**Background**

Demolition and recycling contractors run 7 to 8 t excavators (CAT 307/308 class) to sort scrap, stone and mixed waste. They need a rotating orange-peel grapple that takes the bucket's place. They own the machines, drive them hard and pay for the repairs themselves. It is a mid-priced product. The maker is a steel fabricator with cutting, forming, machining and welding shops, and with outside suppliers for forgings, castings, gears, rubber and plastic parts, heat treatment, plating and hydraulics.

**Goals**

- Carry 800 kg, including single uneven lumps.
- Open to at least 1,250 mm between opposite tips.
- Press with at least 11 kN at each tip when open and 6 kN when shut, at full grip pressure.
- Shut within 3 s.
- Turn without end, one turn within 7 s. Turn the full load with its centre 150 mm off the turning axis and that axis level.
- Keep its grip if a supply hose bursts.
- Let the operator renew a worn tip with hand tools, and exchange a cylinder in the yard without welding or taking the grapple off the machine.

**Constraints**

- 300 a year.
- Empty mass at most 620 kg; width when open at most 1,850 mm.
- Bucket coupling: two 50 mm pins, 290 mm apart. Stick and link are nominally 180 mm wide; this varies between machines.
- Grip supply: 180 bar, 40 L/min, two DIN 2353 12S ports (M20 x 1.5).
- Turning supply: 150 bar, 15 L/min, two 10L ports (M16 x 1.5).
- Return line: one 12L port (M18 x 1.5).
- No electrical supply.
- Outdoors in rain, dust and grit, from -20 to 70 °C.

## Design

## What one tooth can do to the grapple

The 800 kg is not the hard case. Shared by four tines, it puts 2 kN on each; an uneven lump that hangs on two puts 4 kN on each. The hard case is the excavator pressing one tooth, just short of fully open, into the ground until that tine's holding valve gives way at 230 bar:

- Cylinder: 23 MPa x 3,117 mm² (63 bore) = 71.7 kN.
- Tooth: 71.7 x 186 / 802 = 16.6 kN, from the cylinder's lever and the tip's distance to the tine pivot.
- Slewing ring: this force, up and outward at the tip, gives about 19.5 kN m at the ring.
- Mount: about 23.8 kN m, so 23.8 / 0.29 = 82 kN on each pin, plus its share of the direct force. Pressed from the side, one pin may take it all: 23.8 / 0.265 = 90 kN on each of its bosses.

## Layout

| Choice | Taken | Alternative | Why it loses |
|---|---|---|---|
| Mount | Rigid head on both pins | Hung from the stick pin | The bucket link could no longer tilt it or press the teeth in |
| Tines | Four | Five | A tine with its cylinder weighs about 75 kg: 557 + 75 = 632 kg, over 620 |
| Closing | One cylinder per tine | One central cylinder with links | All tines stop when the first meets a lump; it also fills the oil swivel's place |
| Turning | Offset motor on a geared ring | The same motor on the axis | 370 N m against the 1,200 needed, and no room for the swivel |
| Tine | Welded plate box | One steel casting | Shell and sides would be one steel; only the shell needs to be 450 HB |

The tine pivots sit 212 mm from the slew axis. Open, the tips stand on a circle of 1,399 mm, and the ribs behind them make the width 1,672 mm.

## Closing force at both ends of the swing

A stroke of 129 mm swings the tine 50.8°. The lever is 186 mm open and only 97 mm shut, so the shut end sizes the bore. At 180 bar a 63 bore pushes 56.1 kN:

- open: 56.1 x 186 / 802 = 13.0 kN
- shut: 56.1 x 97 / 802 = 6.8 kN, just before the piston meets the gland

A 50 bore would give 35.3 x 97 / 802 = 4.3 kN shut, which fails.

Four cylinders take 4 x 3,117 x 129 mm³ = 1.61 L, or 2.4 s at 40 L/min. The 35 mm rod is safe in buckling: taken as rod over the whole 557 mm between pins, π²EI/L² = 490 kN against 71.7.

All cylinders share two oil ways, so each tine settles against an uneven lump. Each holding valve sits in a block welded to its barrel. Steel pipe joins them, so a burst hose lies outside the held oil.

## A tine that digs

Two 12 mm side plates stand 184 mm apart inside, with the cylinder and its hoses between them. Bending is greatest at the rod pin: 16.6 kN x 530 mm = 8.8 kN m. The side plates alone, 154 mm deep there square across the tine and less the pin sleeve's hole, would see about 150 MPa. Shell and doublers bring that down.

The shell is 10 mm wear steel. Two bent prow plates and a rib close the back and brace the tooth's adaptor sideways. The tooth sits on a 72 mm nose whose parallel flats take the prying; a spring pin only keeps it on.

When the tine opens, a bar across its heel meets the toes of the body's ears. The piston then still has 3 mm left, so the steel takes the stop. With 16.6 kN on the tip and the cylinder still pulling open with 38.8 kN, the stop bears (16.6 x 802 + 38.8 x 186) / 120 = 171 kN, half on each ear.

## Turning and passing oil

The axis needs 8,000 N x 0.15 m = 1,200 N m. A 250 cc motor gives about 370 N m at 110 bar. Through 20 on 96 teeth, 4.8 : 1, and after losses, that is 1,650 N m, with 2,250 at the relief valve's 150 bar. Speed is 65°/s, or 5.5 s a turn.

At the peak the pinion presses sideways with 500 / 0.040 / cos 20° = 13.3 kN. The motor's taper roller bearings take 15. A knock that drives the motor backwards brings more: 250 cc x 15 MPa / 2π = 597 N m, or 15.9 kN before friction. That is a miss: the relief valve must be set lower, or the motor needs stronger bearings.

There is no brake, so a load held off centre with the axis level creeps round as the motor leaks. How fast is to be measured at full load; if the buyer can't allow it, the drive needs a brake. The drive pushes an open tooth sideways with up to 2,250 / 0.70 = 3.2 kN. A knock well above that makes the relief valve slip and spares the gears.

The ball ring bears 51 kN m at rest against 19.5. Its inner screws sit on a 208 mm circle: 4 x 19,500 / (12 x 0.208) = 31 kN each, well within an M16's preload. A 20 mm bridge welded from cheek to cheek backs the 15 mm deck under them.

The swivel's spindle turns with the head. A cover drives it by two flats with 1 mm of play, which keeps the ring's run-out off the seals.

## Body and head

Two pairs of 12 mm plates, halved into each other, form the square core and all eight ears. The head has two 15 mm cheeks. Dogs on the pin collars lie in slots in the mount bosses, so the mount pins can't turn in the head and wear stays in the excavator's bushes. Loose 20 mm spacers set the 180 mm gap and are cut to length for each machine.

## Pieces at 300 a year

Volume pays for laser files and jigs, not for press dies.

| Family | Material | Process | What it asks of the shape |
|---|---|---|---|
| Shell | Wear steel 450 HB | Laser, roll | One radius, preheat |
| Tine, ear and cheek plates | S355 | Laser; prow plates also rolled | Flat blanks |
| Body flange, deck, bridge | S355 | Plasma or laser; machined after welding | Ring seats cut last |
| Bosses, sleeves, hubs, eyes | S355 | Turn | Bored after welding |
| Adaptor, tooth | 42CrMo4 | Investment cast | Rounded roots, open pocket |
| Pins | 42CrMo4 | Turn, induction harden, grind | Plain cylinders; only the mount pins have heads |
| Bushes, pinion | 16MnCr5 | Turn, case-harden, grind; pinion hobbed | Rounded shoulders |
| Barrel | S355 tube | Turn, hone | Honed after its block and pipe welds |
| Piston rod, piston | C45 | Turn; rod ground and chromed | Piston clamped by a lock nut |
| Gland, swivel sleeve | Ductile iron | Turn | Grooves cut in one holding |
| Guard, skirt | S235 | Laser, fold or roll | Constant thickness |

Bought: slewing ring, motor, valves, hoses and fittings, seals, screws, grease nipples and spring pins.

## Hoses

Eight DN6 hoses leave the swivel through notches in the core. Each loops beside its barrel in a spiral guard. I estimate that the loop rolls from a radius of 86 mm open to 61 shut; the hose allows 57. That is too close for an estimate, so the hose length has to be settled on a trial loop through the full swing. The head's hoses run to ports behind the cheeks' windows.

## Assembly and service

1. Weld tines, body and head; bore each pair of pin holes in line; machine the ring seats; paint.
2. Screw swivel and ring to the body.
3. Press in the pivot bushes, hang each tine and pin its cylinder.
4. Lower the head and screw it to the inner race. Add valves, motor and hoses.
5. Fit the mount pins, grease, bleed and test.

A cylinder comes off with two cross-bolted pins and two hoses. The head can be slewed aside to clear it.

## Check against the brief

| Target | Verdict |
|---|---|
| 800 kg | Met on cylinder force, 4 kN on a tine against 6.8; structure to be load-tested |
| Opening 1,250 mm | Met: 1,399 |
| Tip force 11 / 6 kN | Open met: 13.0 at 180 bar. Shut not shown: 6.8 less friction in seals and pins, to be measured; under 6 it needs a larger bore |
| Shut in 3 s | Met: 2.4 |
| Endless, 7 s a turn | Met: 5.5 |
| Off-centre load, 1,200 N m | Met: 1,650 |
| Grip after hose burst | To be tested |
| Tip and cylinder exchange | To be tested in the yard |
| 620 kg | Met by estimate: about 557; to be weighed |
| Width 1,850 mm | Met: 1,672 |
| Coupling and ports | Met; stick width to be measured on each machine |
| No electrical supply | Met: nothing electric on board |
| -20 to 70 °C, rain and grit | To be tested |
| Mid price | Not costed; parts and shop hours to be priced before release |

Trade-offs I accept, and points still open:

- The mass is about 70 kg over my own working budget of 486 kg.
- Tip force halves toward shut.
- Open: on the open stop no valve limits the excavator's press. Stop bar, ears and ring must be worked out for the machine's greatest press, and that case needs a load test.
- The shut tips still stand about 53 mm apart across the axis, so fines fall through.
- Open: the head's DN8 hoses bend to 63 mm where 62.5 is allowed, and its DN6 tank hose to 58 where 57 is. That leaves almost nothing for tolerance, so their courses must be widened.
- Open: the pinion uses most of the motor's side-load rating when driving, and exceeds it in a knock until relief setting or motor is changed.

design.py (build123d, millimetres) builds the pieces and their assembly, and ends with product, the parts list, where each made piece names the folder of its shop programs. Its other words: bodies: what moves as one, the first standing still; joins: how the copies of a body hold; joints: a tree, each at 0 in the pose drawn; stops: copies that meet at the end of a range; loops: pins that close a linkage; couples: gears, screws, belts and cables; cables: drawn only; order: each copy with the way it comes from, and how far; show: about six seconds of the product at work; stands: false if it is held, hung or bolted down; mounted: what a wall, door or bench holds; part_of: the larger machine; digs: goes into the ground; carries: the load of its use; yearly: how many are made in a year; spec: the ratings, loads, sizes and flows of such a product; drives: what moves each axis; tools: tool points with their payload. Part 1 of 3:

FILE: design.py
"""Four-tine rotating orange-peel grapple for a 7 to 8 t excavator, standing open on its teeth."""

from math import acos, atan2, cos, degrees, hypot, pi, radians, sin, sqrt, tan

from build123d import *


# ---- Axes. In an arm's frame x runs out from the slew axis, y along the pins, z up.
ARMS = 4
FRONT_ARM = -90  # bearing of the first arm
HEAD_YAW = -23  # bearing of the head's long side
PIVOT = Vector(212, 637)  # tine pivot: radius, height
BASE_PIN = Vector(250, 839)  # cylinder base: radius, height
ROD_PIN = Vector(385, -48)  # this and all points of the tine: from its pivot
PLAY = 0.1  # running and slip fits, off the shaft
PIN_PLAY = 0.2  # linkage pins; a pressed bush closes by 0.05
PRESS = 0.08  # bushes in their seats
WELD_PLAY = 0.3  # spigots in cut holes
END_PLAY = 1  # each side of an eye
M10_HOLE = 11
SQUARE = (4, 45)  # four holes on a circle: count, first angle

# ---- Tine
SIDE_T, TINE_HALF = 12, 104
TINE_IN = TINE_HALF - SIDE_T
NOSE_R, BACK_R = 60, 590
BELLY_SLOPE, SHELL_START, SHELL_RUN = 12, 78, 307
SHELL_R, SHELL_T = 300, 10
SHELL_HALF = [(35, 115, 80), (281, 267, 145), (456, 29, 40)]  # along the rolled part, half width, corner radius
SHELL_END = (478, 27)
CREASE_TOP, CREASE_LEAN, CREASE_LENGTH = Vector(531, -92), 3, 240
CROSS_T, CROSS_DROP = 12, 2
RIB_T, RIB_DROP, RIB_CROWN, RIB_FOOT = 15, 5, Vector(624, -327), Vector(586, -477)
PROW_T, PROW_ANGLE = 8, 48
PROW_EDGE = [(70, 80), 165]  # a point of the top edge (down, across), and how far down it meets the rib
PROW_ROLL_AT, PROW_ROLL_SKEW, PROW_ROLL_R = 190, 38, 80
PROW_ROWS = [(30, 46, 217), (36, 57, 215), (48, 102, 207), (66, 145, 197), (84, 178, 188)]  # round the roll; from, to. Its foot is welded on the adaptor, and stays open beside the shell to drain
DOUBLER_T, DOUBLER_MARGIN, DOUBLER_END_R, DOUBLER_END_AT, DOUBLER_GAP_R = 6, 28, 46, 17, 43
DOUBLER_HEEL = Vector(0, -40)
DOUBLER_SLOT = (Vector(102, -5), Vector(211, -13), 36)
PAD_R, PAD_TAIL_R = 52, 36
TIE_AT, TIE_D, TIE_SUNK = Vector(433, -126), 25, 3
GUSSET_T, GUSSET_GAP = 15, 2
STOP_FROM, STOP_W, STOP_T = 95, 50, 30  # the bar that meets the ears when the tine is open
SLEEVE_D, SLEEVE_OUT, SLEEVE_LOCK_OUT, ROD_BOLT_AT, ROD_BOLT_TURN = 60, 126, 145, 130, -15
BOSS_D, BOSS_SPIGOT, BOSS_T = 72, 56, 12
FLAG_T, FLAG_BOLT, FLAG_TAIL_R, SPACER_D = 10, Vector(68, -28), 20, 22

# ---- Tooth and its adaptor
TOOTH_AT, TOOTH_LEAN, TOOTH_LENGTH = 545, 25, 136
COLLAR = (73, 60, 7)  # deep, wide, long
TOOTH_ROOT, TOOTH_WAIST, TOOTH_TIP_R, TOOTH_TIP_W = (68, 56), (80, 31), 3, 44
NOSE_ROOT, NOSE_END, NOSE_LENGTH, NOSE_PLAY = (44, 34), (18, 28), 72, 0.3
NOSE_FLATS = (10, 16)  # parallel at root and end: they take the prying, and the pin only keeps the tooth on
TOOTH_PIN_D, TOOTH_PIN_AT, TOOTH_PIN_L, TOOTH_HOLE = 12, 20, 50, 13
ADAPTOR_W, ADAPTOR_HEEL, CAST_R = 54, 32, 1

# ---- Pins and bushes
PIVOT_PIN_D, EYE_PIN_D = 40, 35
ROOT_R = 1  # under the flanges and heads of hardened pieces
PIVOT_BUSH = (50, 62, 3, 50)  # seat, flange, flange thickness, length
EYE_BUSH = (43, 56, 2, 25)
NIPPLE_RECESS, NIPPLE_THREAD, NIPPLE_HOLE, GREASE_D = (20, 10), (10, 1), (8, 12), 5  # DIN 71412 nipple
CROSS_BOLT_HOLE, CROSS_BOLT_SEAT, BASE_BOLT_SEAT, SPOT_D = 8.5, 28, 32, 20
CENTRE_DEPTH = 5  # the 60 degree centre holes in the ends of the cylinder pins

# ---- Body: two pairs of plates, halved into each other, make the square core and the eight ears
CORE_BOTTOM, CORE_TOP = 587, 885
CORE_NOTCH, CORE_LAP = (84, 740, 8), 720  # hose ways: wide, bottom, corner; where the halving slots meet
EAR_T, EAR_IN, EAR_R = 12, 64, 46
EAR_OUT = EAR_IN + EAR_T
EAR_WINDOW = (112, 195, 690, 843, 25, 42)  # from, to, bottom, top, inner and outer corners
EAR_WAIST, EAR_WAIST_R, EAR_TOE_H = Vector(283, 690), 50, 35  # the toe lies on the stop bar, and is rounded into the waist
EAR_BOSS_D, EAR_BOSS_SPIGOT, EAR_BOSS_OUT, EAR_LOCK_OUT, BASE_BOLT_AT, BASE_BOLT_TURN = 68, 60, 94, 110, 95, -105
EAR_BOSS_STEP, BASE_PIN_OUT = (54, 86), 99  # diameter, from; the end of the pin
HUB_D = 65
FLOOR_SIDE, FLOOR_T, FLOOR_CORNER, DRAIN_D = 280, 15, 35, 60
FLANGE_D, FLANGE_T, SEAT_DEPTH = 420, 25, 2
RING_DRAIN_D, RING_DRAIN_R = 12, 95  # oil that the swivel weeps leaves between the ears
FIXTURE_D, FIXTURE_R = 6.6, 196  # holes that hold the flange on the mill's pillars, and then drain the gear's cover
FLANGE_SEAT = CORE_TOP + FLANGE_T - SEAT_DEPTH

# ---- Cylinder 63/35. In its frame x runs along the pins, y up, z from the base pin to the rod pin.
BORE, BARREL_D, ROD_D = 63, 75, 35
BASE_EYE_D, BASE_EYE_L, ROD_EYE_D, ROD_EYE_L, ROD_SEAT_R = 60, 104, 70, 58, 29
EYE_RECESS = (18, 3)
CAP_FROM, BARREL_FROM, BARREL_TO, CAP_SPIGOT, GLAND_FLANGE = 21, 56, 315, 4, 10
CAP_SEAM_ROOT, CAP_SEAM_HALF = 65, 3  # the V between cap and barrel is welded through the wall, on the spigot: diameter of its root, half its mouth
STROKE, SPARE_STROKE = 129, 3  # shut, the piston lies on the gland just before the teeth meet; open, this much is left
PISTON_L, PISTON_D, PISTON_SEAT, PISTON_THREAD, PISTON_THREAD_L = 36, 62.4, 26, (24, 2), 32
PISTON_SEAL, GUIDE_RING = (53, 14, 22), (60, [(3, 11), (25, 33)])  # groove diameter, from, to
PISTON_ORING = (30, 16, 19.4)
GLAND_THREAD, GLAND_THREAD_L, GLAND_NOSE = (68, 2), 22, (55, 11)
GLAND_ORING, ROD_SEAL, WIPER = (57.4, 13.5, 19.7), (43, 44, 51), (43, 58, 63)
WIPER_MOUTH, WIPER_H = 41, 8  # ISO 6195 A housing: the lip stands out through the mouth
BACKUP_T, LIP = 1.4, 1.4  # back-up ring; how far a lip stands into its face, on the diameter
WRENCH_HOLE = (6, 8, 29)  # diameter, depth, radius
BLOCK_W, BLOCK_H, BLOCK_L, BLOCK_FROM, BLOCK_SADDLE = 60, 35, 60, 110, 10
PIPE_D, PIPE_WALL, PIPE_R, PIPE_SOCKET = 12, 2, 18, 6
CAP_PIPE, ROD_PIPE = (-6, 70), (15, 266)  # across, and where it enters the barrel
PIPE_SEAT, PIPE_SPOT, OIL_D = 36.5, 16, 7
CAP_PORT_AT, ROD_PORT_AT = 24, 40  # hose ports, along the block
CAVITY, CAVITY_MOUTH = (16, 1.5, 12, 23), 18  # holding valve: thread, pitch, thread length, depth of the pilot's chamber
CAVITY_LANDS, LEAD_IN = [(13.5, 40), (12, 49)], 30  # a land for each seal (diameter, depth), behind a cone of this half angle
PILOT_D = 4
PORT = (14, 1.5, 13, 15.5)  # ISO 9974 M14 x 1.5 port: thread, pitch, thread length, drilled depth
ELBOW_RISE, ELBOW_REACH, HOSE_END_L, FERRULE_D = 38, 68, 42, 21
DN6, DN8 = 14, 15  # SAE 100R19 compact hoses for 280 bar; they may bend to 57 and 62.5 on the centre line
LOOP_AT, LOOP_LOW = 62, Vector(48, -83)  # how far past its elbow a ram hose's loop starts, and where it ends under the barrel
WRAP_T, WRAP_PITCH, WRAP_CUFF = 1.6, 14, 10  # the spiral guard on that loop; its first turn grips the ferrule

MODULE, RING_TEETH, PINION_TEETH, BACKLASH = 4, 96, 20, 0.3
RING_OD, RING_RACE, RING_ID, RING_H, RING_STEP, RING_FACE, BALL_D = 368, 280, 176, 70, 10, 40, 25  # bears 51 kN m at rest
RING_BOLTS, OUTER_BOLT_R, INNER_BOLT_R, BOLT_PHASE, RING_COUNTERBORE, INNER_BOLT_HOLE = 12, 168, 104, 15, 13, 17.5
RING_WASHER, RING_SEAL = (17, 30, 4), (4, 2.5, 7)  # bore, outside, thick; a seal's groove: deep, from and to past the other ring's face
RACE_NIPPLES, TEETH_NIPPLE = (120, 300), (190, 155)  # angles on the inner bolt circle; radius and angle
MOTOR_AT = -MODULE * (RING_TEETH + PINION_TEETH) / 2
MOTOR_PILOT, MOTOR_FLANGE, MOTOR_BOLT_R, MOTOR_D, MOTOR_H, MOTOR_FACE = (100, 6), (112, 16), 62.5, 104, 196, 56
SPLINE, SPLINE_CORNER, SHAFT_NECK = (6, 26, 32, 6), 0.5, (40, 13)  # ISO 14: count, minor and major diameter, width
PINION_W, PINION_RECESS, PINION_WASHER = 50, (44, 10), (42, 6)
RELIEF, RELIEF_AT, RELIEF_BOLTS, RELIEF_PORTS = (36, 64, 70), 130, (22, 26), 17

# ---- Swivel, all
SWIVEL_D, SWIVEL_BORE, SWIVEL_OD, SWIVEL_L, SWIVEL_FLANGE, SWIVEL_BOLT_R = 60, 60.2, 100, 113, (150, 12), 64
SWIVEL_TOP = FLANGE_SEAT + SWIVEL_FLANGE[1]
OIL_LEVELS, OIL_GROOVE = (-52, -78), (72, 10)  # below the sleeve's top; diameter, width
SEAL_LEVELS, SEAL_GROOVE = (-7, -39, -65, -91), (68, 6)
GUIDE_LEVELS, GUIDE_GROOVE = (-21, -103), (63, 10)
SWIVEL_FLAT, SWIVEL_SPOT = 48, 24
SPINDLE_HEAD, SPINDLE_FLATS, SPINDLE_END_PLAY = (80, 102), (66, 14), 0.4  # diameter, high; across, long
SPINDLE_WAYS, SPINDLE_WAY_D, SPINDLE_OUTLET_D, WAY_ORING, WAY_ORING_SEAT = 17, 16, 8, (17, 2.5), (22, 1.9)
RETAINER, RETAINER_BOLTS, RETAINER_HOLE = (80, 8), 17, ((8, 16), (6.8, 20))
COVER_D, COVER_T, COVER_PLAY, COVER_BOLTS = 156, 10, 1, 62  # its play keeps the ring's run-out off the swivel
CENTRE_SEAL = (100, 10)  # DIN 3760 housing: diameter, depth
GRIP_RELIEF, GRIP_RELIEF_BOLTS, GRIP_RELIEF_HOLE = (70, 45), 22, ((10, 18), (8.5, 23))  # square, high
GRIP_PORTS_AT, TANK_PORT = 20, 24  # the height of its ports; the tank port lies off centre

# ---- Head. In its frame x runs from the motor's nose to the link pin, y along the pins, z up from the deck.
DECK_T, DECK_R, DECK_HALF, DECK_REAR, DECK_HOLE = 15, 214, 176, 170, 150
DECK_NOSE, DECK_SHOULDER = Vector(-320, 65), -145
BRIDGE_T, BRIDGE_FROM, BRIDGE_TO, BRIDGE_HOLE = 20, -150, 135, 90  # it carries the ring's screws from cheek to cheek
ACCESS_D, ACCESS_AT = 22, 140  # each outer ring screw can be slewed under this hole
DECK_TOP = FLANGE_SEAT + RING_H - SEAT_DEPTH + DECK_T
CHEEK_T, CHEEK_IN, CHEEK_FRONT, CHEEK_FRONT_H, CHEEK_REAR, CHEEK_R, CHEEK_SADDLE = 15, 135, -180, 212, 165, 60, 500
CHEEK_OUT = CHEEK_IN + CHEEK_T
CHEEK_WINDOW = (Vector(4, 81), 215, 125, 58)
STICK_PIN, PIN_CENTRES, PIN_TILT, MOUNT_PIN_D = Vector(-45, 247), 290, 3.5, 50  # CAT 307/308 coupling: 50 mm pins, 290 mm apart
MOUNT_GAP, MOUNT_SPACER = 180, (80, 20)  # the gap for a CAT 307/308 stick and link, between two spacers on each pin
MOUNT_BOSS_D, MOUNT_SPIGOT, MOUNT_PROUD, MOUNT_WASHER = 100, 90, 5, (72, 6)
DOGS, DOG_SLOT = (66, 14, 8), (70, 14.4, 3)  # on the collar: across, wide, long; in the boss: long, wide, corner
MOUNT_HEAD, MOUNT_COLLAR, MOUNT_BOLT_HOLE, MOUNT_BOLT_SEAT, MOUNT_SPOT_D, MOUNT_BOLT_TURN = (60, 14), (70, 30), 10.5, 32.5, 23, -45
WALL_T, WALL_SET_IN, WALL_L, WALL_SLOT = 10, 8, 205, (190, 32, 30)
GUARD_T, GUARD_FRONT, GUARD_HALF, GUARD_ANGLE, GUARD_R, GUARD_H = 5, -314, 62, 57, 6, 196
GUARD_SIDE_WINDOWS = [(68, 76, 70, 8), (165, 76, 24, 11)]  # height, wide, high, corner
GUARD_FRONT_WINDOWS = [(20, 50, 12, 5), (52, 65, 26, 12), (109, 80, 52, 25), (168, 60, 24, 11)]
SKIRT_T, SKIRT_R, SKIRT_NOSE_R, SKIRT_H, SKIRT_SEAM = 5, 210, 60, 62, 1
SKIRT_FLOOR_HALF = 115  # the floor under the pinion
PORT_PLATE, PORT_PLATE_T, PORT_TAB = (-75, 60, 95, 170), 10, (50, 52)  # from, to, bottom, top; the tab for the tank port: wide, bottom
GRIP_UNION, TURN_UNION, TANK_UNION = (Vector(39, 120), 20), (Vector(-31, 120), 16), (Vector(-50, 76), 18)  # place, thread: DIN 2353 12S, 10L and 12L
UNION_SET_IN, UNION_REACH, GRIP_UNION_TURN, TANK_UNION_TURN = 20, 62, 40, 165  # the elbows behind the port plates
CLAMP_BLOCK, CLAMP_AT = (35, 32, 25), Vector(100, 255)
TYPE_PLATE, TYPE_PLATE_AT = (86, 80, 1), Vector(-132, 170)


# ---- Plane geometry
def way(angle):
    return Vector(cos(radians(angle)), sin(radians(angle)))


def bearing(v):
    return degrees(atan2(v.Y, v.X))


def turned(v, angle):
    return v.rotate(Axis.Z, angle)


def apex(a, ra, b, rb):
    """The point ra from a and rb from b, left of the line from a to b."""
    d = (b - a).length
    return a + way(bearing(b - a) + degrees(acos((ra * ra + d * d - rb * rb) / (2 * ra * d)))) * ra


def tangent(a, ra, b, rb):
    """The normal of the line that touches two circles, left of the line from a to b."""
    return way(bearing(b - a) + degrees(acos((ra - rb) / (b - a).length)))


def on_circle(centre, radius, point, along):
    """Where the line from a point first meets a circle."""
    near = (centre - point).dot(along)
    half = sqrt(radius**2 - (centre - point).length ** 2 + near**2)
    return point + along * (near - half if near > half else near + half)


ORIGIN = Vector(0, 0)
BELLY, BELLY_UP = way(-BELLY_SLOPE), way(90 - BELLY_SLOPE)
ROLL_START = BELLY * SHELL_RUN - BELLY_UP * NOSE_R
SHELL_CENTRE = ROLL_START - BELLY_UP * SHELL_R
BACK_CENTRE = apex(CREASE_TOP, BACK_R, ORIGIN, BACK_R - NOSE_R)
CREASE_DOWN, CREASE_OUT = way(-90 - CREASE_LEAN), way(-CREASE_LEAN)
CROSS_TOP = CREASE_TOP + CREASE_DOWN * CROSS_DROP - CREASE_OUT * CROSS_T
CROSS_L = (on_circle(SHELL_CENTRE, SHELL_R, CROSS_TOP, CREASE_DOWN) - CROSS_TOP).length
SHELL_FOOT = on_circle(SHELL_CENTRE, SHELL_R, RIB_FOOT, way(180))
PROW_FROM = TINE_HALF - PROW_T * cos(radians(PROW_ANGLE))
PROW_W = (PROW_FROM - RIB_T / 2) / sin(radians(PROW_ANGLE))
TOOTH_BASE = Vector(TOOTH_AT, (TOOTH_LENGTH - TOOTH_TIP_R) * cos(radians(TOOTH_LEAN)) + TOOTH_TIP_R - PIVOT.Y)
SLEEVE_IN = ROD_EYE_L / 2 + EYE_BUSH[2] + END_PLAY
EAR_BOSS_IN = BASE_EYE_L / 2 + EYE_BUSH[2] + END_PLAY
HUB_L = 2 * (TINE_IN - END_PLAY - PIVOT_BUSH[2])
FLAG_FROM = TINE_HALF + BOSS_T
PIVOT_PIN_L = 2 * FLAG_FROM + FLAG_T
GUSSET_L = (TIE_AT - ROD_PIN).length - (SLEEVE_D + TIE_D) / 2
RAM_OPEN = PIVOT + ROD_PIN - BASE_PIN
RAM_SHUT = apex(BASE_PIN, RAM_OPEN.length + STROKE, PIVOT, ROD_PIN.length) - BASE_PIN
TINE_SWING = bearing(ROD_PIN) - bearing(BASE_PIN + RAM_SHUT - PIVOT)
ROD_FROM = BARREL_FROM + CAP_SPIGOT + SPARE_STROKE
ROD_L = RAM_OPEN.length - ROD_SEAT_R - ROD_FROM
PISTON_FROM = ROD_FROM + PISTON_THREAD_L
GLAND_FROM = PISTON_FROM + PISTON_L + STROKE
GLAND_L = BARREL_TO + GLAND_FLANGE - GLAND_FROM
BLOCK_AXIS = (BARREL_D + BLOCK_H) / 2
LOOP_HIGH = Vector(BLOCK_W / 2 + ELBOW_RISE, BLOCK_AXIS)
LOOP_R = (LOOP_HIGH - LOOP_LOW).length / 2
LINK_PIN = STICK_PIN + way(PIN_TILT) * PIN_CENTRES
CHEEK_BACK = tangent(LINK_PIN, CHEEK_R, Vector(CHEEK_REAR, 0), 0)
WALL_UP = turned(CHEEK_BACK, 90)
WALL_FOOT = Vector(CHEEK_REAR - WALL_SET_IN / CHEEK_BACK.X, 0)
GUARD_SIDE = way(90 - GUARD_ANGLE)
GUARD_SIDE_L = (CHEEK_FRONT - GUARD_FRONT - GUARD_T * GUARD_SIDE.Y) / GUARD_SIDE.X
GUARD_SETBACK = (GUARD_R + GUARD_T) * tan(radians(GUARD_ANGLE / 2))
SKIRT_NORMAL = tangent(Vector(MOTOR_AT, 0), SKIRT_NOSE_R, ORIGIN, SKIRT_R)
SPINDLE_L = SWIVEL_L + SPINDLE_END_PLAY
PINION_END = -SHAFT_NECK[1] - PINION_W
PINION_SEAT = PINION_END + PINION_RECESS[1]
SHAFT_END = PINION_SEAT + 1
MOUNT_IN, MOUNT_OUT = MOUNT_GAP / 2 + MOUNT_SPACER[1], CHEEK_OUT + MOUNT_PROUD
MOUNT_PIN_L = MOUNT_WASHER[1] + 2 * MOUNT_OUT + END_PLAY + MOUNT_COLLAR[1]
LOW, HIGH = (Align.CENTER, Align.CENTER, Align.MIN), (Align.CENTER, Align.CENTER, Align.MAX)


# ---- Shared features
def contour(corners):
    """(diameter, z) points from corners (diameter, z) and chamfered corners (diameter, z, chamfer)."""
    points = []
    for k, (d, z, *size) in enumerate(corners):
        for other in (corners[k - 1], corners[k + 1]) if size else ():
            run = hypot((other[0] - d) / 2, other[1] - z)
            points.append((d + (other[0] - d) * size[0] / run, z + (other[1] - z) * size[0] / run))
        points += [] if size else [(d, z)]
    return points


def half_section(*corners):
    """The sketch that is revolved about z for a round piece."""
    with BuildSketch(Plane.XZ, mode=Mode.PRIVATE) as sketch:
        with BuildLine():
            Polyline([(d / 2, z) for d, z in contour([corners[-1][:2], *corners, corners[0][:2]])[1:-1]], close=True)
        make_face()
    return sketch.sketch


def band(inner, outer, low, high, edge=None):
    """The half section of a plain ring or groove."""
    size = (edge,) if edge else ()
    return half_section((inner, low, *size), (outer, low, *size), (outer, high, *size), (inner, high, *size))


def drilled(*steps, point=118):
    """The half section of a blind hole that runs down from z = 0 in steps of (diameter, depth), with the drill's point."""
    corners, top = [(0, 0)], 0
    for d, depth in steps:
        corners, top = corners + [(d, -top), (d, -depth)], depth
    return half_section(*corners, (0, -top - steps[-1][0] / 2 / tan(radians(point / 2))))


def bit(*steps, point=118):
    """That hole as a solid, to be subtracted at each of its places."""
    with BuildPart(mode=Mode.PRIVATE) as tool:
        revolve(drilled(*steps, point=point), Axis.Z)
    return tool.part


def facing(origin, normal):
    return Location(Plane(origin=origin, z_dir=normal))


def washer(bore, d, thickness):
    with BuildPart() as part:
        with BuildSketch():
            Circle(d / 2)
            Circle(bore / 2, mode=Mode.SUBTRACT)
        extrude(amount=thickness)
    return part.part


def teardrop(a, ra, b, rb):
    """Two circles and their tangents."""
    left, right, along = tangent(a, ra, b, rb), tangent(b, rb, a, ra), (b - a).normalized()
    with BuildSketch(mode=Mode.PRIVATE) as sketch:
        with BuildLine():
            Line(a + left * ra, b + left * rb)
            ThreePointArc(b + left * rb, b + along * rb, b + right * rb)
            Line(b + right * rb, a + right * ra)
            ThreePointArc(a + right * ra, a - along * ra, a + left * ra)
        make_face()
    return sketch.sketch


def rolled(rows, radius, thickness):
    """Plate that leaves x = 0 and curls toward -z on an inner radius; rows are (length round the middle, y from, y to)."""
    angles = [degrees(s / (radius + thickness / 2)) for s, _, _ in rows]
    with BuildPart(mode=Mode.PRIVATE) as plate:
        for angle, (_, y0, y1) in zip(angles, rows):
            with BuildSketch(Plane(origin=(0, 0, -radius), x_dir=(0, 1, 0), z_dir=(cos(radians(angle)), 0, -sin(radians(angle))))):
                with Locations(((y0 + y1) / 2, radius + thickness / 2)):
                    Rectangle(y1 - y0, 2 * thickness)
        loft()
        with Locations(Location((0, 0, -radius), (90, 0, 0))):
            Cylinder(radius + thickness, 1000, rotation=(0, 0, 200), mode=Mode.INTERSECT)
            Cylinder(radius, 1000, rotation=(0, 0, 200), mode=Mode.SUBTRACT)
    return plate.part


def gear_outline(teeth):
    """Involute teeth of 20 degrees with rounded roots; the first tooth points along x."""
    pitch, angle = MODULE * teeth / 2, radians(20)
    base, tip, root = pitch * cos(angle), pitch + MODULE, pitch - 1.25 * MODULE
    start = max(base, pitch - 0.9 * MODULE)

    def half(r):
        return degrees((pi * MODULE - BACKLASH * 2) / 4 / pitch + tan(angle) - angle - tan(acos(base / r)) + acos(base / r))

    flank = [(r, half(r)) for r in (start + (tip - start) * k / 5 for k in range(6))]
    foot = (root, min(half(start) + degrees(0.36 * MODULE / root), 180 / teeth - degrees(0.05 * MODULE / root)))
    knee = (root + 0.22 * MODULE, half(start) + degrees(0.09 * MODULE / root))
    with BuildLine(mode=Mode.PRIVATE) as tooth:
        for side in (-1, 1):
            ThreePointArc([way(side * a) * r for r, a in (foot, knee, flank[0])])
            Spline([way(side * a) * r for r, a in flank])
        RadiusArc(way(flank[-1][1]) * tip, way(-flank[-1][1]) * tip, tip)
        RadiusArc(way(360 / teeth - foot[1]) * root, way(foot[1]) * root, root)
    return Face(Wire([edge.rotate(Axis.Z, 360 * k / teeth) for k in range(teeth) for edge in tooth.edges()]))


# ---- Tine
def make_side_plate():
    crown = (ORIGIN - BACK_CENTRE).normalized() * NOSE_R
    foot = CREASE_TOP + CREASE_DOWN * CREASE_LENGTH
    heel = on_circle(SHELL_CENTRE, SHELL_R, foot, -CREASE_OUT)
    with BuildPart() as part:
        with BuildSketch():
            with BuildLine():
                RadiusArc(crown, CREASE_TOP, BACK_R)
                Polyline(CREASE_TOP, foot, heel)
                RadiusArc(ROLL_START, heel, SHELL_R)
                Line(ROLL_START, -BELLY_UP * NOSE_R)
                ThreePointArc(-BELLY_UP * NOSE_R, way(180) * NOSE_R, crown)
            make_face()
            for at, d in ((ORIGIN, BOSS_SPIGOT + WELD_PLAY), (ROD_PIN, SLEEVE_D + WELD_PLAY), (TIE_AT, TIE_D + WELD_PLAY), (FLAG_BOLT, M10_HOLE)):
                with Locations(at):
                    Circle(d / 2, mode=Mode.SUBTRACT)
        extrude(amount=SIDE_T)
    return part.part


def make_long_doubler():
    top_r, out = BACK_R - DOUBLER_MARGIN, way(90 - DOUBLER_END_AT)
    end = BACK_CENTRE + out * (top_r - DOUBLER_END_R)
    under = tangent(end, DOUBLER_END_R, DOUBLER_HEEL, 0)
    start = on_circle(BACK_CENTRE, top_r, ORIGIN, way(90))
    a, b, width = DOUBLER_SLOT
    with BuildPart() as part:
        with BuildSketch():
            with BuildLine():
                RadiusArc(start, end + out * DOUBLER_END_R, top_r)
                ThreePointArc(end + out * DOUBLER_END_R, end + way(0) * DOUBLER_END_R, end + under * DOUBLER_END_R)
                Polyline(end + under * DOUBLER_END_R, DOUBLER_HEEL, start)
            make_face()
            Circle(DOUBLER_GAP_R, mode=Mode.SUBTRACT)
            Rectangle(2 * DOUBLER_MARGIN, 2 * NOSE_R, mode=Mode.SUBTRACT)
            SlotCenterPoint((a + b) / 2, b, width, mode=Mode.SUBTRACT)
            with Locations(FLAG_BOLT):
                Circle(M10_HOLE / 2, mode=Mode.SUBTRACT)
        extrude(amount=DOUBLER_T)
    return part.part


def make_pin_doubler():
    with BuildPart() as part:
        with BuildSketch():
            add(teardrop(ORIGIN, PAD_R, TIE_AT - ROD_PIN, PAD_TAIL_R))
            Circle((SLEEVE_D + WELD_PLAY) / 2, mode=Mode.SUBTRACT)
            with Locations(TIE_AT - ROD_PIN):
                Circle((TIE_D + WELD_PLAY) / 2, mode=Mode.SUBTRACT)
        extrude(amount=DOUBLER_T)
    return part.part


def shell_edge():
    """One edge of the spade in the flat; x = 0 is where the roll starts."""
    with BuildLine(mode=Mode.PRIVATE) as edge:
        Polyline((0, SHELL_HALF[0][1]), *[corner[:2] for corner in SHELL_HALF], SHELL_END)
        for x, y, radius in SHELL_HALF:
            fillet(edge.vertices().sort_by_distance((x, y, 0))[0], radius)
    return Wire(edge.edges())


def make_shell():
    edge = shell_edge()
    points = sorted((edge @ (k / 48) for k in range(49)), key=lambda p: p.X)
    with BuildPart() as part:
        Box(SHELL_RUN - SHELL_START, 2 * SHELL_HALF[0][1], SHELL_T, align=(Align.MAX, Align.CENTER, Align.MIN))
        add(rolled([(p.X, -p.Y, p.Y) for p in points], SHELL_R - SHELL_T, SHELL_T))
    return part.part


def make_cross_plate():
    with BuildPart() as part:
        Box(CROSS_L, 2 * TINE_IN, CROSS_T, align=(Align.MIN, Align.CENTER, Align.MIN))
    return part.part


def make_rib():
    top, heel = CREASE_TOP + CREASE_DOWN * RIB_DROP, on_circle(SHELL_CENTRE, SHELL_R, CREASE_TOP, CREASE_DOWN)
    with BuildPart() as part:
        with BuildSketch():
            with Locations(-CREASE_TOP):
                with BuildSketch(mode=Mode.PRIVATE) as outline:
                    with BuildLine():
                        ThreePointArc(top, RIB_CROWN, RIB_FOOT)
                        Line(RIB_FOOT, SHELL_FOOT)
                        RadiusArc(heel, SHELL_FOOT, SHELL_R)
                        Line(heel, top)
                    make_face()
                add(outline.sketch)
        extrude(amount=RIB_T)
    return part.part


def prow_flat():
    """The flat part of a prow plate; its roll starts at x = 0."""
    down, across = way(90 - PROW_ROLL_SKEW), way(180 - PROW_ROLL_SKEW)
    top = -down * PROW_ROLL_AT
    meet = top + down * PROW_EDGE[1] + across * PROW_W
    with BuildSketch(mode=Mode.PRIVATE) as sketch:
        with BuildLine():
            ThreePointArc(top, top + down * PROW_EDGE[0][0] + across * PROW_EDGE[0][1], meet)
            Polyline(meet, (0, PROW_W / across.Y), ORIGIN, top)
        make_face()
    return sketch.sketch


def prow_rows():
    return [(0, 0, PROW_W / sin(radians(PROW_ROLL_SKEW))), *PROW_ROWS]


def make_left_prow_plate():
    rows = prow_rows()
    with BuildPart() as part:
        extrude(prow_flat(), PROW_T, dir=(0, 0, 1))
        for a, b in zip(rows, rows[1:]):
            add(rolled([[p + (q - p) * k / 4 for p, q in zip(a, b)] for k in range(5)], PROW_ROLL_R, PROW_T))
    return part.part


def make_right_prow_plate():
    left = make_left_prow_plate()
    with BuildPart() as part:
        mirror(left, Plane.XZ)
    return part.part


def make_tie_bar():
    with BuildPart() as part:
        Cylinder(TIE_D / 2, 2 * (TINE_HALF + DOUBLER_T - TIE_SUNK))
    return part.part


def make_stop_bar():
    with BuildPart() as part:
        Box(STOP_W, 2 * TINE_IN, STOP_T, align=(Align.MIN, Align.CENTER, Align.MIN))
    return part.part


def make_gusset():
    with BuildPart() as part:
        Box(GUSSET_L, TINE_IN - SLEEVE_IN - GUSSET_GAP, GUSSET_T, align=LOW)
    return part.part


def make_pivot_boss():
    with BuildPart() as part:
        revolve(half_section((PIVOT_PIN_D, -SIDE_T, 1), (BOSS_SPIGOT, -SIDE_T, 1), (BOSS_SPIGOT, 0), (BOSS_D, 0), (BOSS_D, BOSS_T, 1), (PIVOT_PIN_D, BOSS_T, 1)), Axis.Z)
    return part.part


def cross_bolt_hole(height, hole=CROSS_BOLT_HOLE, seat=CROSS_BOLT_SEAT, spot=SPOT_D):
    """A bolt hole along x through a collar, with a spot face on each side."""
    with BuildPart(mode=Mode.PRIVATE) as tool:
        with BuildSketch(Plane.YZ):
            with Locations((0, height)):
                Circle(hole / 2)
        extrude(amount=seat, both=True)
        with BuildSketch(Plane.YZ.offset(seat)):
            with Locations((0, height)):
                Circle(spot / 2)
        extrude(amount=spot)
        mirror(about=Plane.YZ)
    return tool.part


def make_rod_sleeve():
    with BuildPart() as part:
        revolve(band(EYE_PIN_D, SLEEVE_D, 0, SLEEVE_OUT - SLEEVE_IN, 1), Axis.Z)
    return part.part


def make_locking_sleeve():
    with BuildPart() as part:
        revolve(band(EYE_PIN_D, SLEEVE_D, 0, SLEEVE_LOCK_OUT - SLEEVE_IN, 1), Axis.Z)
        add(cross_bolt_hole(ROD_BOLT_AT - SLEEVE_IN), mode=Mode.SUBTRACT)
    return part.part


def tooth_nose(play=0):
    """The wedge that the tooth sits on: it runs from z = 0 down."""
    root, end = NOSE_FLATS
    with BuildPart(mode=Mode.PRIVATE) as nose:
        for (deep, wide), z in ((NOSE_ROOT, 0), (NOSE_ROOT, -root), (NOSE_END, end - NOSE_LENGTH), (NOSE_END, -NOSE_LENGTH - 3 * play)):
            with BuildSketch(Plane.XY.offset(z)):
                RectangleRounded(deep + 2 * play, wide + 2 * play, 4)
        loft(ruled=True)
        fillet(nose.edges().group_by(Axis.Z)[0], 3)
    return nose.part


def make_adaptor():
    centre, top_in, top_out = (turned(p - TOOTH_BASE, TOOTH_LEAN) for p in (SHELL_CENTRE, SHELL_FOOT, RIB_FOOT))
    toe = on_circle(centre, SHELL_R, ORIGIN, way(180))
    with BuildPart() as part:
        with BuildSketch(Plane.XZ):
            with BuildLine():
                Polyline(top_in, top_out, (ADAPTOR_HEEL, 0), toe)
                RadiusArc(top_in, toe, SHELL_R)
            make_face()
        extrude(amount=ADAPTOR_W / 2, both=True)
        add(tooth_nose())
        fillet(part.faces().filter_by(Plane.XY).sort_by_distance(ORIGIN)[0].inner_wires()[0].edges(), CAST_R)
        with Locations(facing((0, 0, -TOOTH_PIN_AT), (0, 1, 0))):
            Cylinder(TOOTH_PIN_D / 2, ADAPTOR_W, mode=Mode.SUBTRACT)
    return part.part


def make_tooth():
    deep, wide, collar = COLLAR
    tip = TOOTH_TIP_R - TOOTH_LENGTH
    with BuildPart() as part:
        with BuildSketch(Plane.XZ):
            with BuildLine():
                for side in (-1, 1):
                    ThreePointArc((side * TOOTH_ROOT[0] / 2, -collar), (side * TOOTH_WAIST[1] / 2, -TOOTH_WAIST[0]), (side * TOOTH_TIP_R, tip))
                ThreePointArc((-TOOTH_TIP_R, tip), (0, -TOOTH_LENGTH), (TOOTH_TIP_R, tip))
                Line((-TOOTH_ROOT[0] / 2, -collar), (TOOTH_ROOT[0] / 2, -collar))
            make_face()
        extrude(amount=wide, both=True)
        with BuildSketch(Plane.YZ):
            Polygon((-TOOTH_ROOT[1] / 2, 0), (-TOOTH_TIP_W / 2, -TOOTH_LENGTH - 1), (TOOTH_TIP_W / 2, -TOOTH_LENGTH - 1), (TOOTH_ROOT[1] / 2, 0), align=None)
        extrude(amount=deep, both=True, mode=Mode.INTERSECT)
        with BuildSketch(Plane.XY.offset(-collar)):
            RectangleRounded(deep, wide, 3)
        extrude(amount=collar - PLAY)
        fillet(part.faces().filter_by(Plane.XY).sort_by(Axis.Z)[0].inner_wires()[0].edges(), CAST_R)
        add(tooth_nose(NOSE_PLAY), mode=Mode.SUBTRACT)
        chamfer(part.faces().sort_by(Axis.Z)[-1].inner_wires()[0].edges(), CAST_R)
        for side in (-1, 1):  # a dimple round the pin and a flute toward the tip
            with BuildSketch(Plane.XZ.offset(side * TOOTH_PIN_L / 2)):
                with Locations((0, -TOOTH_PIN_AT)):
                    Circle(TOOTH_PIN_D - 1)
            extrude(amount=side * 10, mode=Mode.SUBTRACT)
            with BuildSketch(Plane.XZ.offset(side * TOOTH_TIP_W / 2)):
                add(teardrop(Vector(0, -50), 9, Vector(0, -95), 4))
            extrude(amount=side * 10, mode=Mode.SUBTRACT)
        fillet(part.faces().filter_by(Plane.XZ).filter_by(lambda f: abs(f.center().Y) < TOOTH_ROOT[1] / 2).edges(), CAST_R)
        with Locations(facing((0, 0, -TOOTH_PIN_AT), (0, 1, 0))):
            Cylinder(TOOTH_HOLE / 2, wide, mode=Mode.SUBTRACT)
    return part.part


# ---- Pins and bushes
def plain_pin(d, length):
    return half_section((0, 0), (d - PIN_PLAY, 0, 1.5), (d - PIN_PLAY, length, 1.5), (0, length))


def grease_depth():
    """From the pivot pin's flush end to the middle of a bush."""
    return FLAG_FROM - TINE_IN + END_PLAY + PIVOT_BUSH[3] / 2


def make_pivot_pin():
    (recess, sunk), (thread, pitch) = NIPPLE_RECESS, NIPPLE_THREAD
    with BuildPart() as part:
        revolve(plain_pin(PIVOT_PIN_D, PIVOT_PIN_L), Axis.Z)
        for z, out, depth in ((0, -1, grease_depth()), (PIVOT_PIN_L, 1, grease_depth() + FLAG_T)):
            with Locations(facing((0, 0, z), (0, 0, out))):
                add(bit((recess, sunk), (thread, sunk + 8), (thread - pitch, sunk + 12), (GREASE_D + 1, depth + 3)), mode=Mode.SUBTRACT)
            with Locations(facing((0, 0, z - out * depth), (1, 0, 0))):
                Cylinder(GREASE_D / 2, PIVOT_PIN_D, align=LOW, mode=Mode.SUBTRACT)
    return part.part


def make_pin_flag():
    with BuildPart() as part:
        with BuildSketch():
            add(teardrop(ORIGIN, BOSS_D / 2, FLAG_BOLT, FLAG_TAIL_R))
            Circle((PIVOT_PIN_D - PIN_PLAY + WELD_PLAY) / 2, mode=Mode.SUBTRACT)
            with Locations(FLAG_BOLT):
                Circle(M10_HOLE / 2, mode=Mode.SUBTRACT)
        extrude(amount=FLAG_T)
    return part.part


def make_flag_spacer():
    return washer(M10_HOLE, SPACER_D, BOSS_T - DOUBLER_T)


def eye_pin(length, bolt_from_end):
    with BuildPart() as part:
        revolve(plain_pin(EYE_PIN_D, length), Axis.Z)
        with Locations(facing((0, 0, length - bolt_from_end), (1, 0, 0))):
            Cylinder(CROSS_BOLT_HOLE / 2, EYE_PIN_D, mode=Mode.SUBTRACT)
        with Locations(facing(ORIGIN, (0, 0, 1)), facing((0, 0, length), (0, 0, -1))):
            Cone(CENTRE_DEPTH * tan(radians(30)), 0, CENTRE_DEPTH, align=LOW, mode=Mode.SUBTRACT)
    return part.part


def make_rod_pin():
    return eye_pin(SLEEVE_OUT + SLEEVE_LOCK_OUT, SLEEVE_LOCK_OUT - ROD_BOLT_AT)


def make_base_pin():
    return eye_pin(BASE_PIN_OUT + EAR_LOCK_OUT, EAR_LOCK_OUT - BASE_BOLT_AT)


def shoulder_root(part):
    return part.faces().filter_by(Plane.XY).filter_by_position(Axis.Z, -0.1, 0.1)[0].inner_wires()[0].edges()


def bush(bore, seat, flange, flange_t, length):
    end = flange_t - length
    with BuildPart() as part:
        revolve(half_section((bore, end, 0.5), (seat + PRESS, end, 1), (seat + PRESS, 0), (flange, 0), (flange, flange_t, 0.5), (bore, flange_t, 1)), Axis.Z)
        fillet(shoulder_root(part), ROOT_R)
    return part.part


def make_pivot_bush():
    return bush(PIVOT_PIN_D, *PIVOT_BUSH)


def make_eye_bush():
    return bush(EYE_PIN_D, *EYE_BUSH)


# ---- Body
def ear_plate(slot_from, slot_to):
    """The ears of two opposite arms, and the wall of the core between them; y is the height."""
    base, (notch, notch_low, notch_r) = BASE_PIN, CORE_NOTCH
    toe = [PIVOT + BELLY * x + BELLY_UP * (STOP_T - NOSE_R + up) for x, up in ((STOP_FROM + STOP_W, EAR_TOE_H), (STOP_FROM + STOP_W, 0), (STOP_FROM - 2, 0))]
    shoulder = base + tangent(base, EAR_R, EAR_WAIST, 0) * EAR_R
    x0, x1, z0, z1, inner_r, outer_r = EAR_WINDOW
    with BuildPart() as part:
        with BuildSketch() as outline:
            with BuildLine():
                Polyline(shoulder, EAR_WAIST, *toe, (PIVOT.X, CORE_BOTTOM), (0, CORE_BOTTOM), (0, CORE_TOP), (base.X, CORE_TOP))
                RadiusArc((base.X, CORE_TOP), shoulder, EAR_R)
            make_face()
            fillet(outline.vertices().sort_by_distance(EAR_WAIST)[0], EAR_WAIST_R)
            with BuildSketch(mode=Mode.SUBTRACT) as window:
                Polygon((x0, z0), (x1, z0), (x1, z1), (x0, z1), align=None)
                fillet(window.vertices().group_by(Axis.X)[-1], outer_r)
                fillet(window.vertices().group_by(Axis.X)[0], inner_r)
            for at, d in ((PIVOT, HUB_D), (base, EAR_BOSS_SPIGOT)):
                with Locations(at):
                    Circle((d + WELD_PLAY) / 2, mode=Mode.SUBTRACT)
            with Locations((EAR_IN + EAR_T / 2, slot_from)):
                Rectangle(EAR_T + WELD_PLAY, slot_to - slot_from, align=(Align.CENTER, Align.MIN), mode=Mode.SUBTRACT)
            mirror(about=Plane.YZ)
            with Locations((0, notch_low)):
                RectangleRounded(notch, CORE_TOP - notch_low + 2 * notch_r, notch_r, align=(Align.CENTER, Align.MIN), mode=Mode.SUBTRACT)
        extrude(amount=EAR_T, dir=(0, 0, 1))
    return part.part


def make_ear_plate():
    return ear_plate(CORE_LAP, CORE_TOP)


def make_cross_ear_plate():
    return ear_plate(CORE_BOTTOM, CORE_LAP + WELD_PLAY)


def ear_boss(out):
    low, high = EAR_BOSS_IN - EAR_OUT, out - EAR_OUT
    return half_section((EYE_PIN_D, low, 1), (EAR_BOSS_SPIGOT, low, 1), (EAR_BOSS_SPIGOT, 0), (EAR_BOSS_D, 0), (EAR_BOSS_D, high, 1), (EYE_PIN_D, high, 1))


def make_ear_boss():
    step, start = EAR_BOSS_STEP
    with BuildPart() as part:
        revolve(ear_boss(EAR_BOSS_OUT), Axis.Z)
        revolve(band(step, EAR_BOSS_D, start - EAR_OUT, EAR_BOSS_OUT - EAR_OUT), Axis.Z, mode=Mode.SUBTRACT)
        chamfer([face.outer_wire().edge() for face in part.faces().filter_by(Plane.XY).sort_by(Axis.Z)[-2:]], 1)
    return part.part


def make_locking_boss():
    with BuildPart() as part:
        revolve(ear_boss(EAR_LOCK_OUT), Axis.Z)
        add(cross_bolt_hole(BASE_BOLT_AT - EAR_OUT, seat=BASE_BOLT_SEAT), mode=Mode.SUBTRACT)
    return part.part


def make_pivot_hub():
    with BuildPart() as part:
        revolve(band(PIVOT_BUSH[0], HUB_D, -HUB_L / 2, HUB_L / 2, 1), Axis.Z)
    return part.part


def make_floor_plate():
    with BuildPart() as part:
        with BuildSketch():
            RectangleRounded(FLOOR_SIDE, FLOOR_SIDE, FLOOR_CORNER)
            Circle(DRAIN_D / 2, mode=Mode.SUBTRACT)
        extrude(amount=FLOOR_T)
    return part.part


def make_body_flange():
    with BuildPart() as part:
        Cylinder(FLANGE_D / 2, FLANGE_T, align=LOW)
        with Locations((0, 0, FLANGE_T)):
            Hole(RING_OD / 2, SEAT_DEPTH)  # seat and register of the slewing ring
            Hole(SWIVEL_OD / 2)
            for radius, count, phase, d in ((OUTER_BOLT_R, RING_BOLTS, BOLT_PHASE, 12), (SWIVEL_BOLT_R, *SQUARE, 10), (RING_DRAIN_R, ARMS, 0, RING_DRAIN_D), (FIXTURE_R, *SQUARE, FIXTURE_D)):
                with PolarLocations(radius, count, phase):
                    Hole(d / 2)
    return part.part


# ---- Cylinder
def eye(d, length):
    recess, sunk = EYE_RECESS
    with BuildPart(mode=Mode.PRIVATE) as part:
        revolve(band(EYE_BUSH[0], d, -length / 2, length / 2, 1), Axis.Z)
        with Locations(facing((d / 2, 0, 0), (1, 0, 0))):
            CounterBoreHole(NIPPLE_THREAD[0] / 2, recess / 2, sunk, d / 2)
    return part.part


def make_base_eye():
    with BuildPart() as part:
        add(eye(BASE_EYE_D, BASE_EYE_L))
    return part.part


def make_rod_eye():
    with BuildPart() as part:
        add(eye(ROD_EYE_D, ROD_EYE_L))
        with Locations(facing((0, -ROD_SEAT_R, 0), (0, -1, 0))):
            Cylinder(ROD_D / 2, ROD_EYE_D, align=LOW, mode=Mode.SUBTRACT)
    return part.part


def make_end_cap():
    low = CAP_FROM - BARREL_FROM
    with BuildPart() as part:
        revolve(half_section((0, low), (BARREL_D, low), (BARREL_D, -CAP_SEAM_HALF), (CAP_SEAM_ROOT, 0), (BORE - 2 * PLAY, 0), (BORE - 2 * PLAY, CAP_SPIGOT, 1), (0, CAP_SPIGOT)), Axis.Z)
        with Locations(facing((0, 0, -BARREL_FROM), (1, 0, 0))):
            Cylinder(BASE_EYE_D / 2, BASE_EYE_L, mode=Mode.SUBTRACT)
    return part.part


def pipe_out(pipe):
    """From the barrel's axis toward a pipe."""
    return Vector(pipe[0], BLOCK_AXIS).normalized()


def make_barrel():
    length, thread = BARREL_TO - BARREL_FROM, GLAND_THREAD[0]
    neck = length - GLAND_THREAD_L - 4
    with BuildPart() as part:
        revolve(half_section((BORE, 0, 0.5), (CAP_SEAM_ROOT, 0), (BARREL_D, CAP_SEAM_HALF), (BARREL_D, length, 0.5), (thread, length), (thread, neck), (BORE + 3, neck), (BORE, neck - 4)), Axis.Z)
        for pipe in (CAP_PIPE, ROD_PIPE):
            with Locations(facing(pipe_out(pipe) * (PIPE_SEAT + 5) + Vector(0, 0, pipe[1] - BARREL_FROM), pipe_out(pipe))):
                CounterBoreHole(OIL_D / 2, PIPE_SPOT / 2, 5, 20)
    return part.part


def make_rod():
    thread, pitch = PISTON_THREAD
    seat, shoulder = PISTON_THREAD_L + 1, PISTON_THREAD_L + PISTON_L
    with BuildPart() as part:
        revolve(half_section((0, 0), (thread, 0, 1.5), (thread, seat), (PISTON_SEAT - PLAY / 2, seat, 0.8), (PISTON_SEAT - PLAY / 2, shoulder), (ROD_D - PLAY, shoulder, 1), (ROD_D - PLAY, ROD_L, 1), (0, ROD_L)), Axis.Z)
        revolve(band(thread - 3, thread, seat - 2 * pitch, seat), Axis.Z, mode=Mode.SUBTRACT)
    return part.part


def make_piston():
    with BuildPart() as part:
        revolve(band(PISTON_SEAT, PISTON_D, 0, PISTON_L, 0.5), Axis.Z)
        revolve(band(PISTON_SEAL[0], BORE, *PISTON_SEAL[1:]), Axis.Z, mode=Mode.SUBTRACT)
        for span in GUIDE_RING[1]:
            revolve(band(GUIDE_RING[0], BORE, *span), Axis.Z, mode=Mode.SUBTRACT)
        revolve(band(PISTON_SEAT - 1, *PISTON_ORING), Axis.Z, mode=Mode.SUBTRACT)
    return part.part


def make_gland():
    nose, nose_l = GLAND_NOSE
    thread, shoulder = GLAND_THREAD[0], GLAND_L - GLAND_FLANGE
    start = shoulder - GLAND_THREAD_L
    with BuildPart() as part:
        revolve(half_section((ROD_D, 0, 1), (nose, 0, 0.5), (nose, nose_l), (BORE - PLAY, nose_l, 1), (BORE - PLAY, start), (thread, start, 1.5), (thread, shoulder), (BARREL_D, shoulder), (BARREL_D, GLAND_L, 1.5), (WIPER_MOUTH, GLAND_L, 0.5), (WIPER_MOUTH, WIPER[1]), (ROD_D, WIPER[1])), Axis.Z)
        revolve(band(thread - 3, thread, shoulder - 4, shoulder), Axis.Z, mode=Mode.SUBTRACT)
        revolve(band(GLAND_ORING[0], BORE, *GLAND_ORING[1:]), Axis.Z, mode=Mode.SUBTRACT)
        for groove in (ROD_SEAL, WIPER):
            revolve(band(ROD_D - 1, *groove), Axis.Z, mode=Mode.SUBTRACT)
        with Locations((WRENCH_HOLE[2], 0, GLAND_L), (-WRENCH_HOLE[2], 0, GLAND_L)):
            add(bit((WRENCH_HOLE[0], WRENCH_HOLE[1] - 2)), mode=Mode.SUBTRACT)
    return part.part


def port(*beyond):
    """A hose port and the drillings behind it."""
    thread, pitch, length, depth = PORT
    return bit((thread, length), (thread - pitch, depth), *beyond)


def cavity():
    """The holding valve's stepped cavity: the pilot enters above the first land, the hose between the lands, the cylinder at the nose."""
    thread, pitch, length, depth = CAVITY
    d, slope = thread - pitch, 2 * tan(radians(LEAD_IN))
    corners = [(0, 0), (CAVITY_MOUTH, 0), (thread, (thread - CAVITY_MOUTH) / slope), (thread, -length), (d, -length), (d, -depth)]
    for land, end in CAVITY_LANDS:
        corners += [(land, (land - d) / slope - depth), (land, -end)]
        d, depth = land, end
    return half_section(*corners, (d - 0.3, -depth), (d - 0.3, -depth - 1), (0, -depth - 1 - (d - 0.3) / 2 / tan(radians(59))))


def make_valve_block():
    half = BLOCK_W / 2
    with BuildPart() as part:
        with BuildSketch():
            with Locations((0, -BLOCK_SADDLE / 2)):
                Rectangle(BLOCK_W, BLOCK_H + BLOCK_SADDLE)
            with Locations((0, -BLOCK_AXIS)):
                Circle(BARREL_D / 2, mode=Mode.SUBTRACT)
        extrude(amount=BLOCK_L)
        with Locations((CAP_PIPE[0], 0, BLOCK_L)):
            add(revolve(cavity(), Axis.Z, mode=Mode.PRIVATE), mode=Mode.SUBTRACT)
            Hole(OIL_D / 2)
        with Locations(facing((CAP_PIPE[0], 0, 0), (0, 0, -1)), facing((ROD_PIPE[0], 0, BLOCK_L), (0, 0, 1))):
            Hole((PIPE_D + PLAY) / 2, PIPE_SOCKET)
        with Locations((ROD_PIPE[0], 0, BLOCK_L)):
            add(bit((OIL_D, BLOCK_L - ROD_PORT_AT + 4)), mode=Mode.SUBTRACT)
        with Locations(facing((-half, 0, CAP_PORT_AT), (-1, 0, 0))):
            add(port((OIL_D, half + CAP_PIPE[0])), mode=Mode.SUBTRACT)
        with Locations(facing((half, 0, ROD_PORT_AT), (1, 0, 0))):
            add(port((PILOT_D, half - CAP_PIPE[0])), mode=Mode.SUBTRACT)
    return part.part

def pipe_legs(pipe):
    """Lengths along the barrel and down to it."""
    start = BLOCK_FROM + PIPE_SOCKET if pipe[1] < BLOCK_FROM else BLOCK_FROM + BLOCK_L - PIPE_SOCKET
    return abs(pipe[1] - start), hypot(pipe[0], BLOCK_AXIS) - PIPE_SEAT


def bent_pipe(pipe):
    run, drop = pipe_legs(pipe)
    with BuildPart() as part:
        with BuildLine():
            FilletPolyline((0, 0), (run, 0), (run, drop), radius=PIPE_R)
        with BuildSketch(Plane.YZ):
            Circle(PIPE_D / 2)
            Circle(PIPE_D / 2 - PIPE_WALL, mode=Mode.SUBTRACT)
        sweep()
    return part.part


def make_cap_pipe():
    return bent_pipe(CAP_PIPE)


def make_rod_pipe():
    return bent_pipe(ROD_PIPE)


# ---- Swivel
def make_swivel_sleeve():
    flange, flange_t = SWIVEL_FLANGE
    with BuildPart() as part:
        revolve(half_section((SWIVEL_BORE, -SWIVEL_L, 1), (SWIVEL_OD - PLAY, -SWIVEL_L, 1), (SWIVEL_OD - PLAY, -flange_t), (flange, -flange_t), (flange, 0, 1), (SWIVEL_BORE, 0, 1)), Axis.Z)
        for levels, (d, wide) in ((OIL_LEVELS, OIL_GROOVE), (SEAL_LEVELS, SEAL_GROOVE), (GUIDE_LEVELS, GUIDE_GROOVE)):
            for z in levels:
                revolve(band(SWIVEL_D - 1, d, z - wide / 2, z + wide / 2), Axis.Z, mode=Mode.SUBTRACT)
        with PolarLocations(SWIVEL_BOLT_R, *SQUARE):
            Hole(M10_HOLE / 2, flange_t)
        with Locations([facing(way(360 * k / ARMS) * SWIVEL_FLAT + Vector(0, 0, z), way(360 * k / ARMS)) for k in range(ARMS) for z in OIL_LEVELS]):
            Cylinder(SWIVEL_SPOT / 2, 5, align=LOW, mode=Mode.SUBTRACT)
            add(port((OIL_D, SWIVEL_FLAT - SWIVEL_D / 2)), mode=Mode.SUBTRACT)
    return part.part


def make_swivel_spindle():
    (head, head_h), (flats, flats_l) = SPINDLE_HEAD, SPINDLE_FLATS
    with BuildPart() as part:
        revolve(half_section((0, -SPINDLE_L), (SWIVEL_D - PLAY, -SPINDLE_L, 2), (SWIVEL_D - PLAY, 0), (head - PLAY, 0), (head - PLAY, head_h, 2), (0, head_h)), Axis.Z)
        for side, z in zip((-1, 1), OIL_LEVELS):
            with Locations((0, side * (flats + head) / 2, head_h)):
                Box(head, head, flats_l, align=HIGH, mode=Mode.SUBTRACT)
            with Locations((0, side * SPINDLE_WAYS, head_h)):
                add(bit(WAY_ORING_SEAT, (SPINDLE_WAY_D, head_h - z + 3)), mode=Mode.SUBTRACT)
            with Locations(facing((0, side * SPINDLE_WAYS, z), (0, side, 0))):
                Cylinder(SPINDLE_OUTLET_D / 2, SWIVEL_D / 2, align=LOW, mode=Mode.SUBTRACT)
            with Locations((side * GRIP_RELIEF_BOLTS, 0, head_h)):
                add(bit(*GRIP_RELIEF_HOLE), mode=Mode.SUBTRACT)
            with Locations(facing((side * RETAINER_BOLTS, 0, -SPINDLE_L), (0, 0, -1))):
                add(bit(*RETAINER_HOLE), mode=Mode.SUBTRACT)
    return part.part


def make_swivel_retainer():
    with BuildPart() as part:
        with BuildSketch():
            Circle(RETAINER[0] / 2)
            with Locations((RETAINER_BOLTS, 0), (-RETAINER_BOLTS, 0)):
                Circle(4.5, mode=Mode.SUBTRACT)
        extrude(amount=RETAINER[1])
    return part.part


def make_swivel_cover():
    """It turns the spindle by both its flats, with a pure couple."""
    with BuildPart() as part:
        with BuildSketch():
            Circle(COVER_D / 2)
            with BuildSketch(mode=Mode.SUBTRACT):
                Circle(SPINDLE_HEAD[0] / 2 + COVER_PLAY)
                Rectangle(COVER_D, SPINDLE_FLATS[0] + COVER_PLAY, mode=Mode.INTERSECT)
            with Locations((0, COVER_BOLTS), (0, -COVER_BOLTS)):
                Circle(M10_HOLE / 2, mode=Mode.SUBTRACT)
        extrude(amount=COVER_T)
    return part.part


# ---- Slew drive
def spline(play=0):
    """The section of the ISO 14 spline, which centres on its minor diameter."""
    count, minor, major, wide = SPLINE
    with BuildSketch(mode=Mode.PRIVATE) as sketch:
        Circle((minor - play) / 2)
        with PolarLocations(0, count // 2):
            RectangleRounded(major - 10 * play, wide - play, SPLINE_CORNER)
    return sketch.sketch


def make_pinion():
    (recess, sunk), minor = PINION_RECESS, SPLINE[1]
    with BuildPart() as part:
        extrude(gear_outline(PINION_TEETH), PINION_W, dir=(0, 0, 1))
        revolve(half_section((0, 0), (recess + 2, 0), (recess, 1), (recess, sunk), (minor, sunk), (minor, PINION_W - 1), (minor + 2, PINION_W), (0, PINION_W)), Axis.Z, mode=Mode.SUBTRACT)
        fillet(part.edges().filter_by(GeomType.CIRCLE).filter_by_position(Axis.Z, sunk, sunk).sort_by(SortBy.RADIUS)[-1], ROOT_R)
        extrude(spline(), PINION_W, mode=Mode.SUBTRACT)
    return part.part


def make_pinion_washer():
    return washer(M10_HOLE, *PINION_WASHER)


# ---- Head
def deck_outline():
    with BuildSketch(mode=Mode.PRIVATE) as sketch:
        half = [DECK_NOSE, Vector(DECK_SHOULDER, DECK_HALF), Vector(DECK_REAR, DECK_HALF)]
        Polygon(*[(p.X, -p.Y) for p in half], *reversed(half), align=None)
        Circle(DECK_R)
    return sketch.sketch


def access_hole():
    return way(ACCESS_AT) * OUTER_BOLT_R


def race_nipples():
    return [way(angle) * INNER_BOLT_R for angle in RACE_NIPPLES]


def teeth_nipple():
    return way(TEETH_NIPPLE[1]) * TEETH_NIPPLE[0]


def make_deck_plate():
    with BuildPart() as part:
        extrude(deck_outline(), -DECK_T, dir=(0, 0, 1))
        Hole(DECK_HOLE / 2)
        with Locations((0, 0, SEAT_DEPTH - DECK_T)):
            Cylinder(RING_RACE / 2 - 1, SEAT_DEPTH, align=HIGH, mode=Mode.SUBTRACT)
        with PolarLocations(INNER_BOLT_R, RING_BOLTS, BOLT_PHASE):
            Hole(INNER_BOLT_HOLE / 2)
        with Locations((MOTOR_AT, 0)):
            Hole(MOTOR_PILOT[0] / 2)
            with PolarLocations(MOTOR_BOLT_R, *SQUARE):
                Hole(6)
        for places, d in (([access_hole()], ACCESS_D), (race_nipples(), GREASE_D), ([teeth_nipple()], NIPPLE_THREAD[0])):
            with Locations(places):
                Hole(d / 2)
    return part.part


def bridge_outline():
    with BuildSketch(mode=Mode.PRIVATE) as sketch:
        with Locations((BRIDGE_FROM, 0)):
            Rectangle(BRIDGE_TO - BRIDGE_FROM, 2 * CHEEK_IN, align=(Align.MIN, Align.CENTER))
        Circle(BRIDGE_HOLE / 2, mode=Mode.SUBTRACT)
    return sketch.sketch


def make_bridge_plate():
    (thread, pitch), (length, depth) = NIPPLE_THREAD, NIPPLE_HOLE
    with BuildPart() as part:
        extrude(bridge_outline(), BRIDGE_T)
        Cylinder(CENTRE_SEAL[0] / 2, CENTRE_SEAL[1], align=LOW, mode=Mode.SUBTRACT)
        with PolarLocations(INNER_BOLT_R, RING_BOLTS, BOLT_PHASE):
            Hole(INNER_BOLT_HOLE / 2)
        for places, d in (([access_hole()], ACCESS_D), ([(0, COVER_BOLTS), (0, -COVER_BOLTS)], 10)):
            with Locations(places):
                Hole(d / 2)
        with Locations([at + Vector(0, 0, BRIDGE_T) for at in race_nipples()]):
            add(bit((thread, length), (thread - pitch, depth)), mode=Mode.SUBTRACT)
            Hole(GREASE_D / 2)
    return part.part
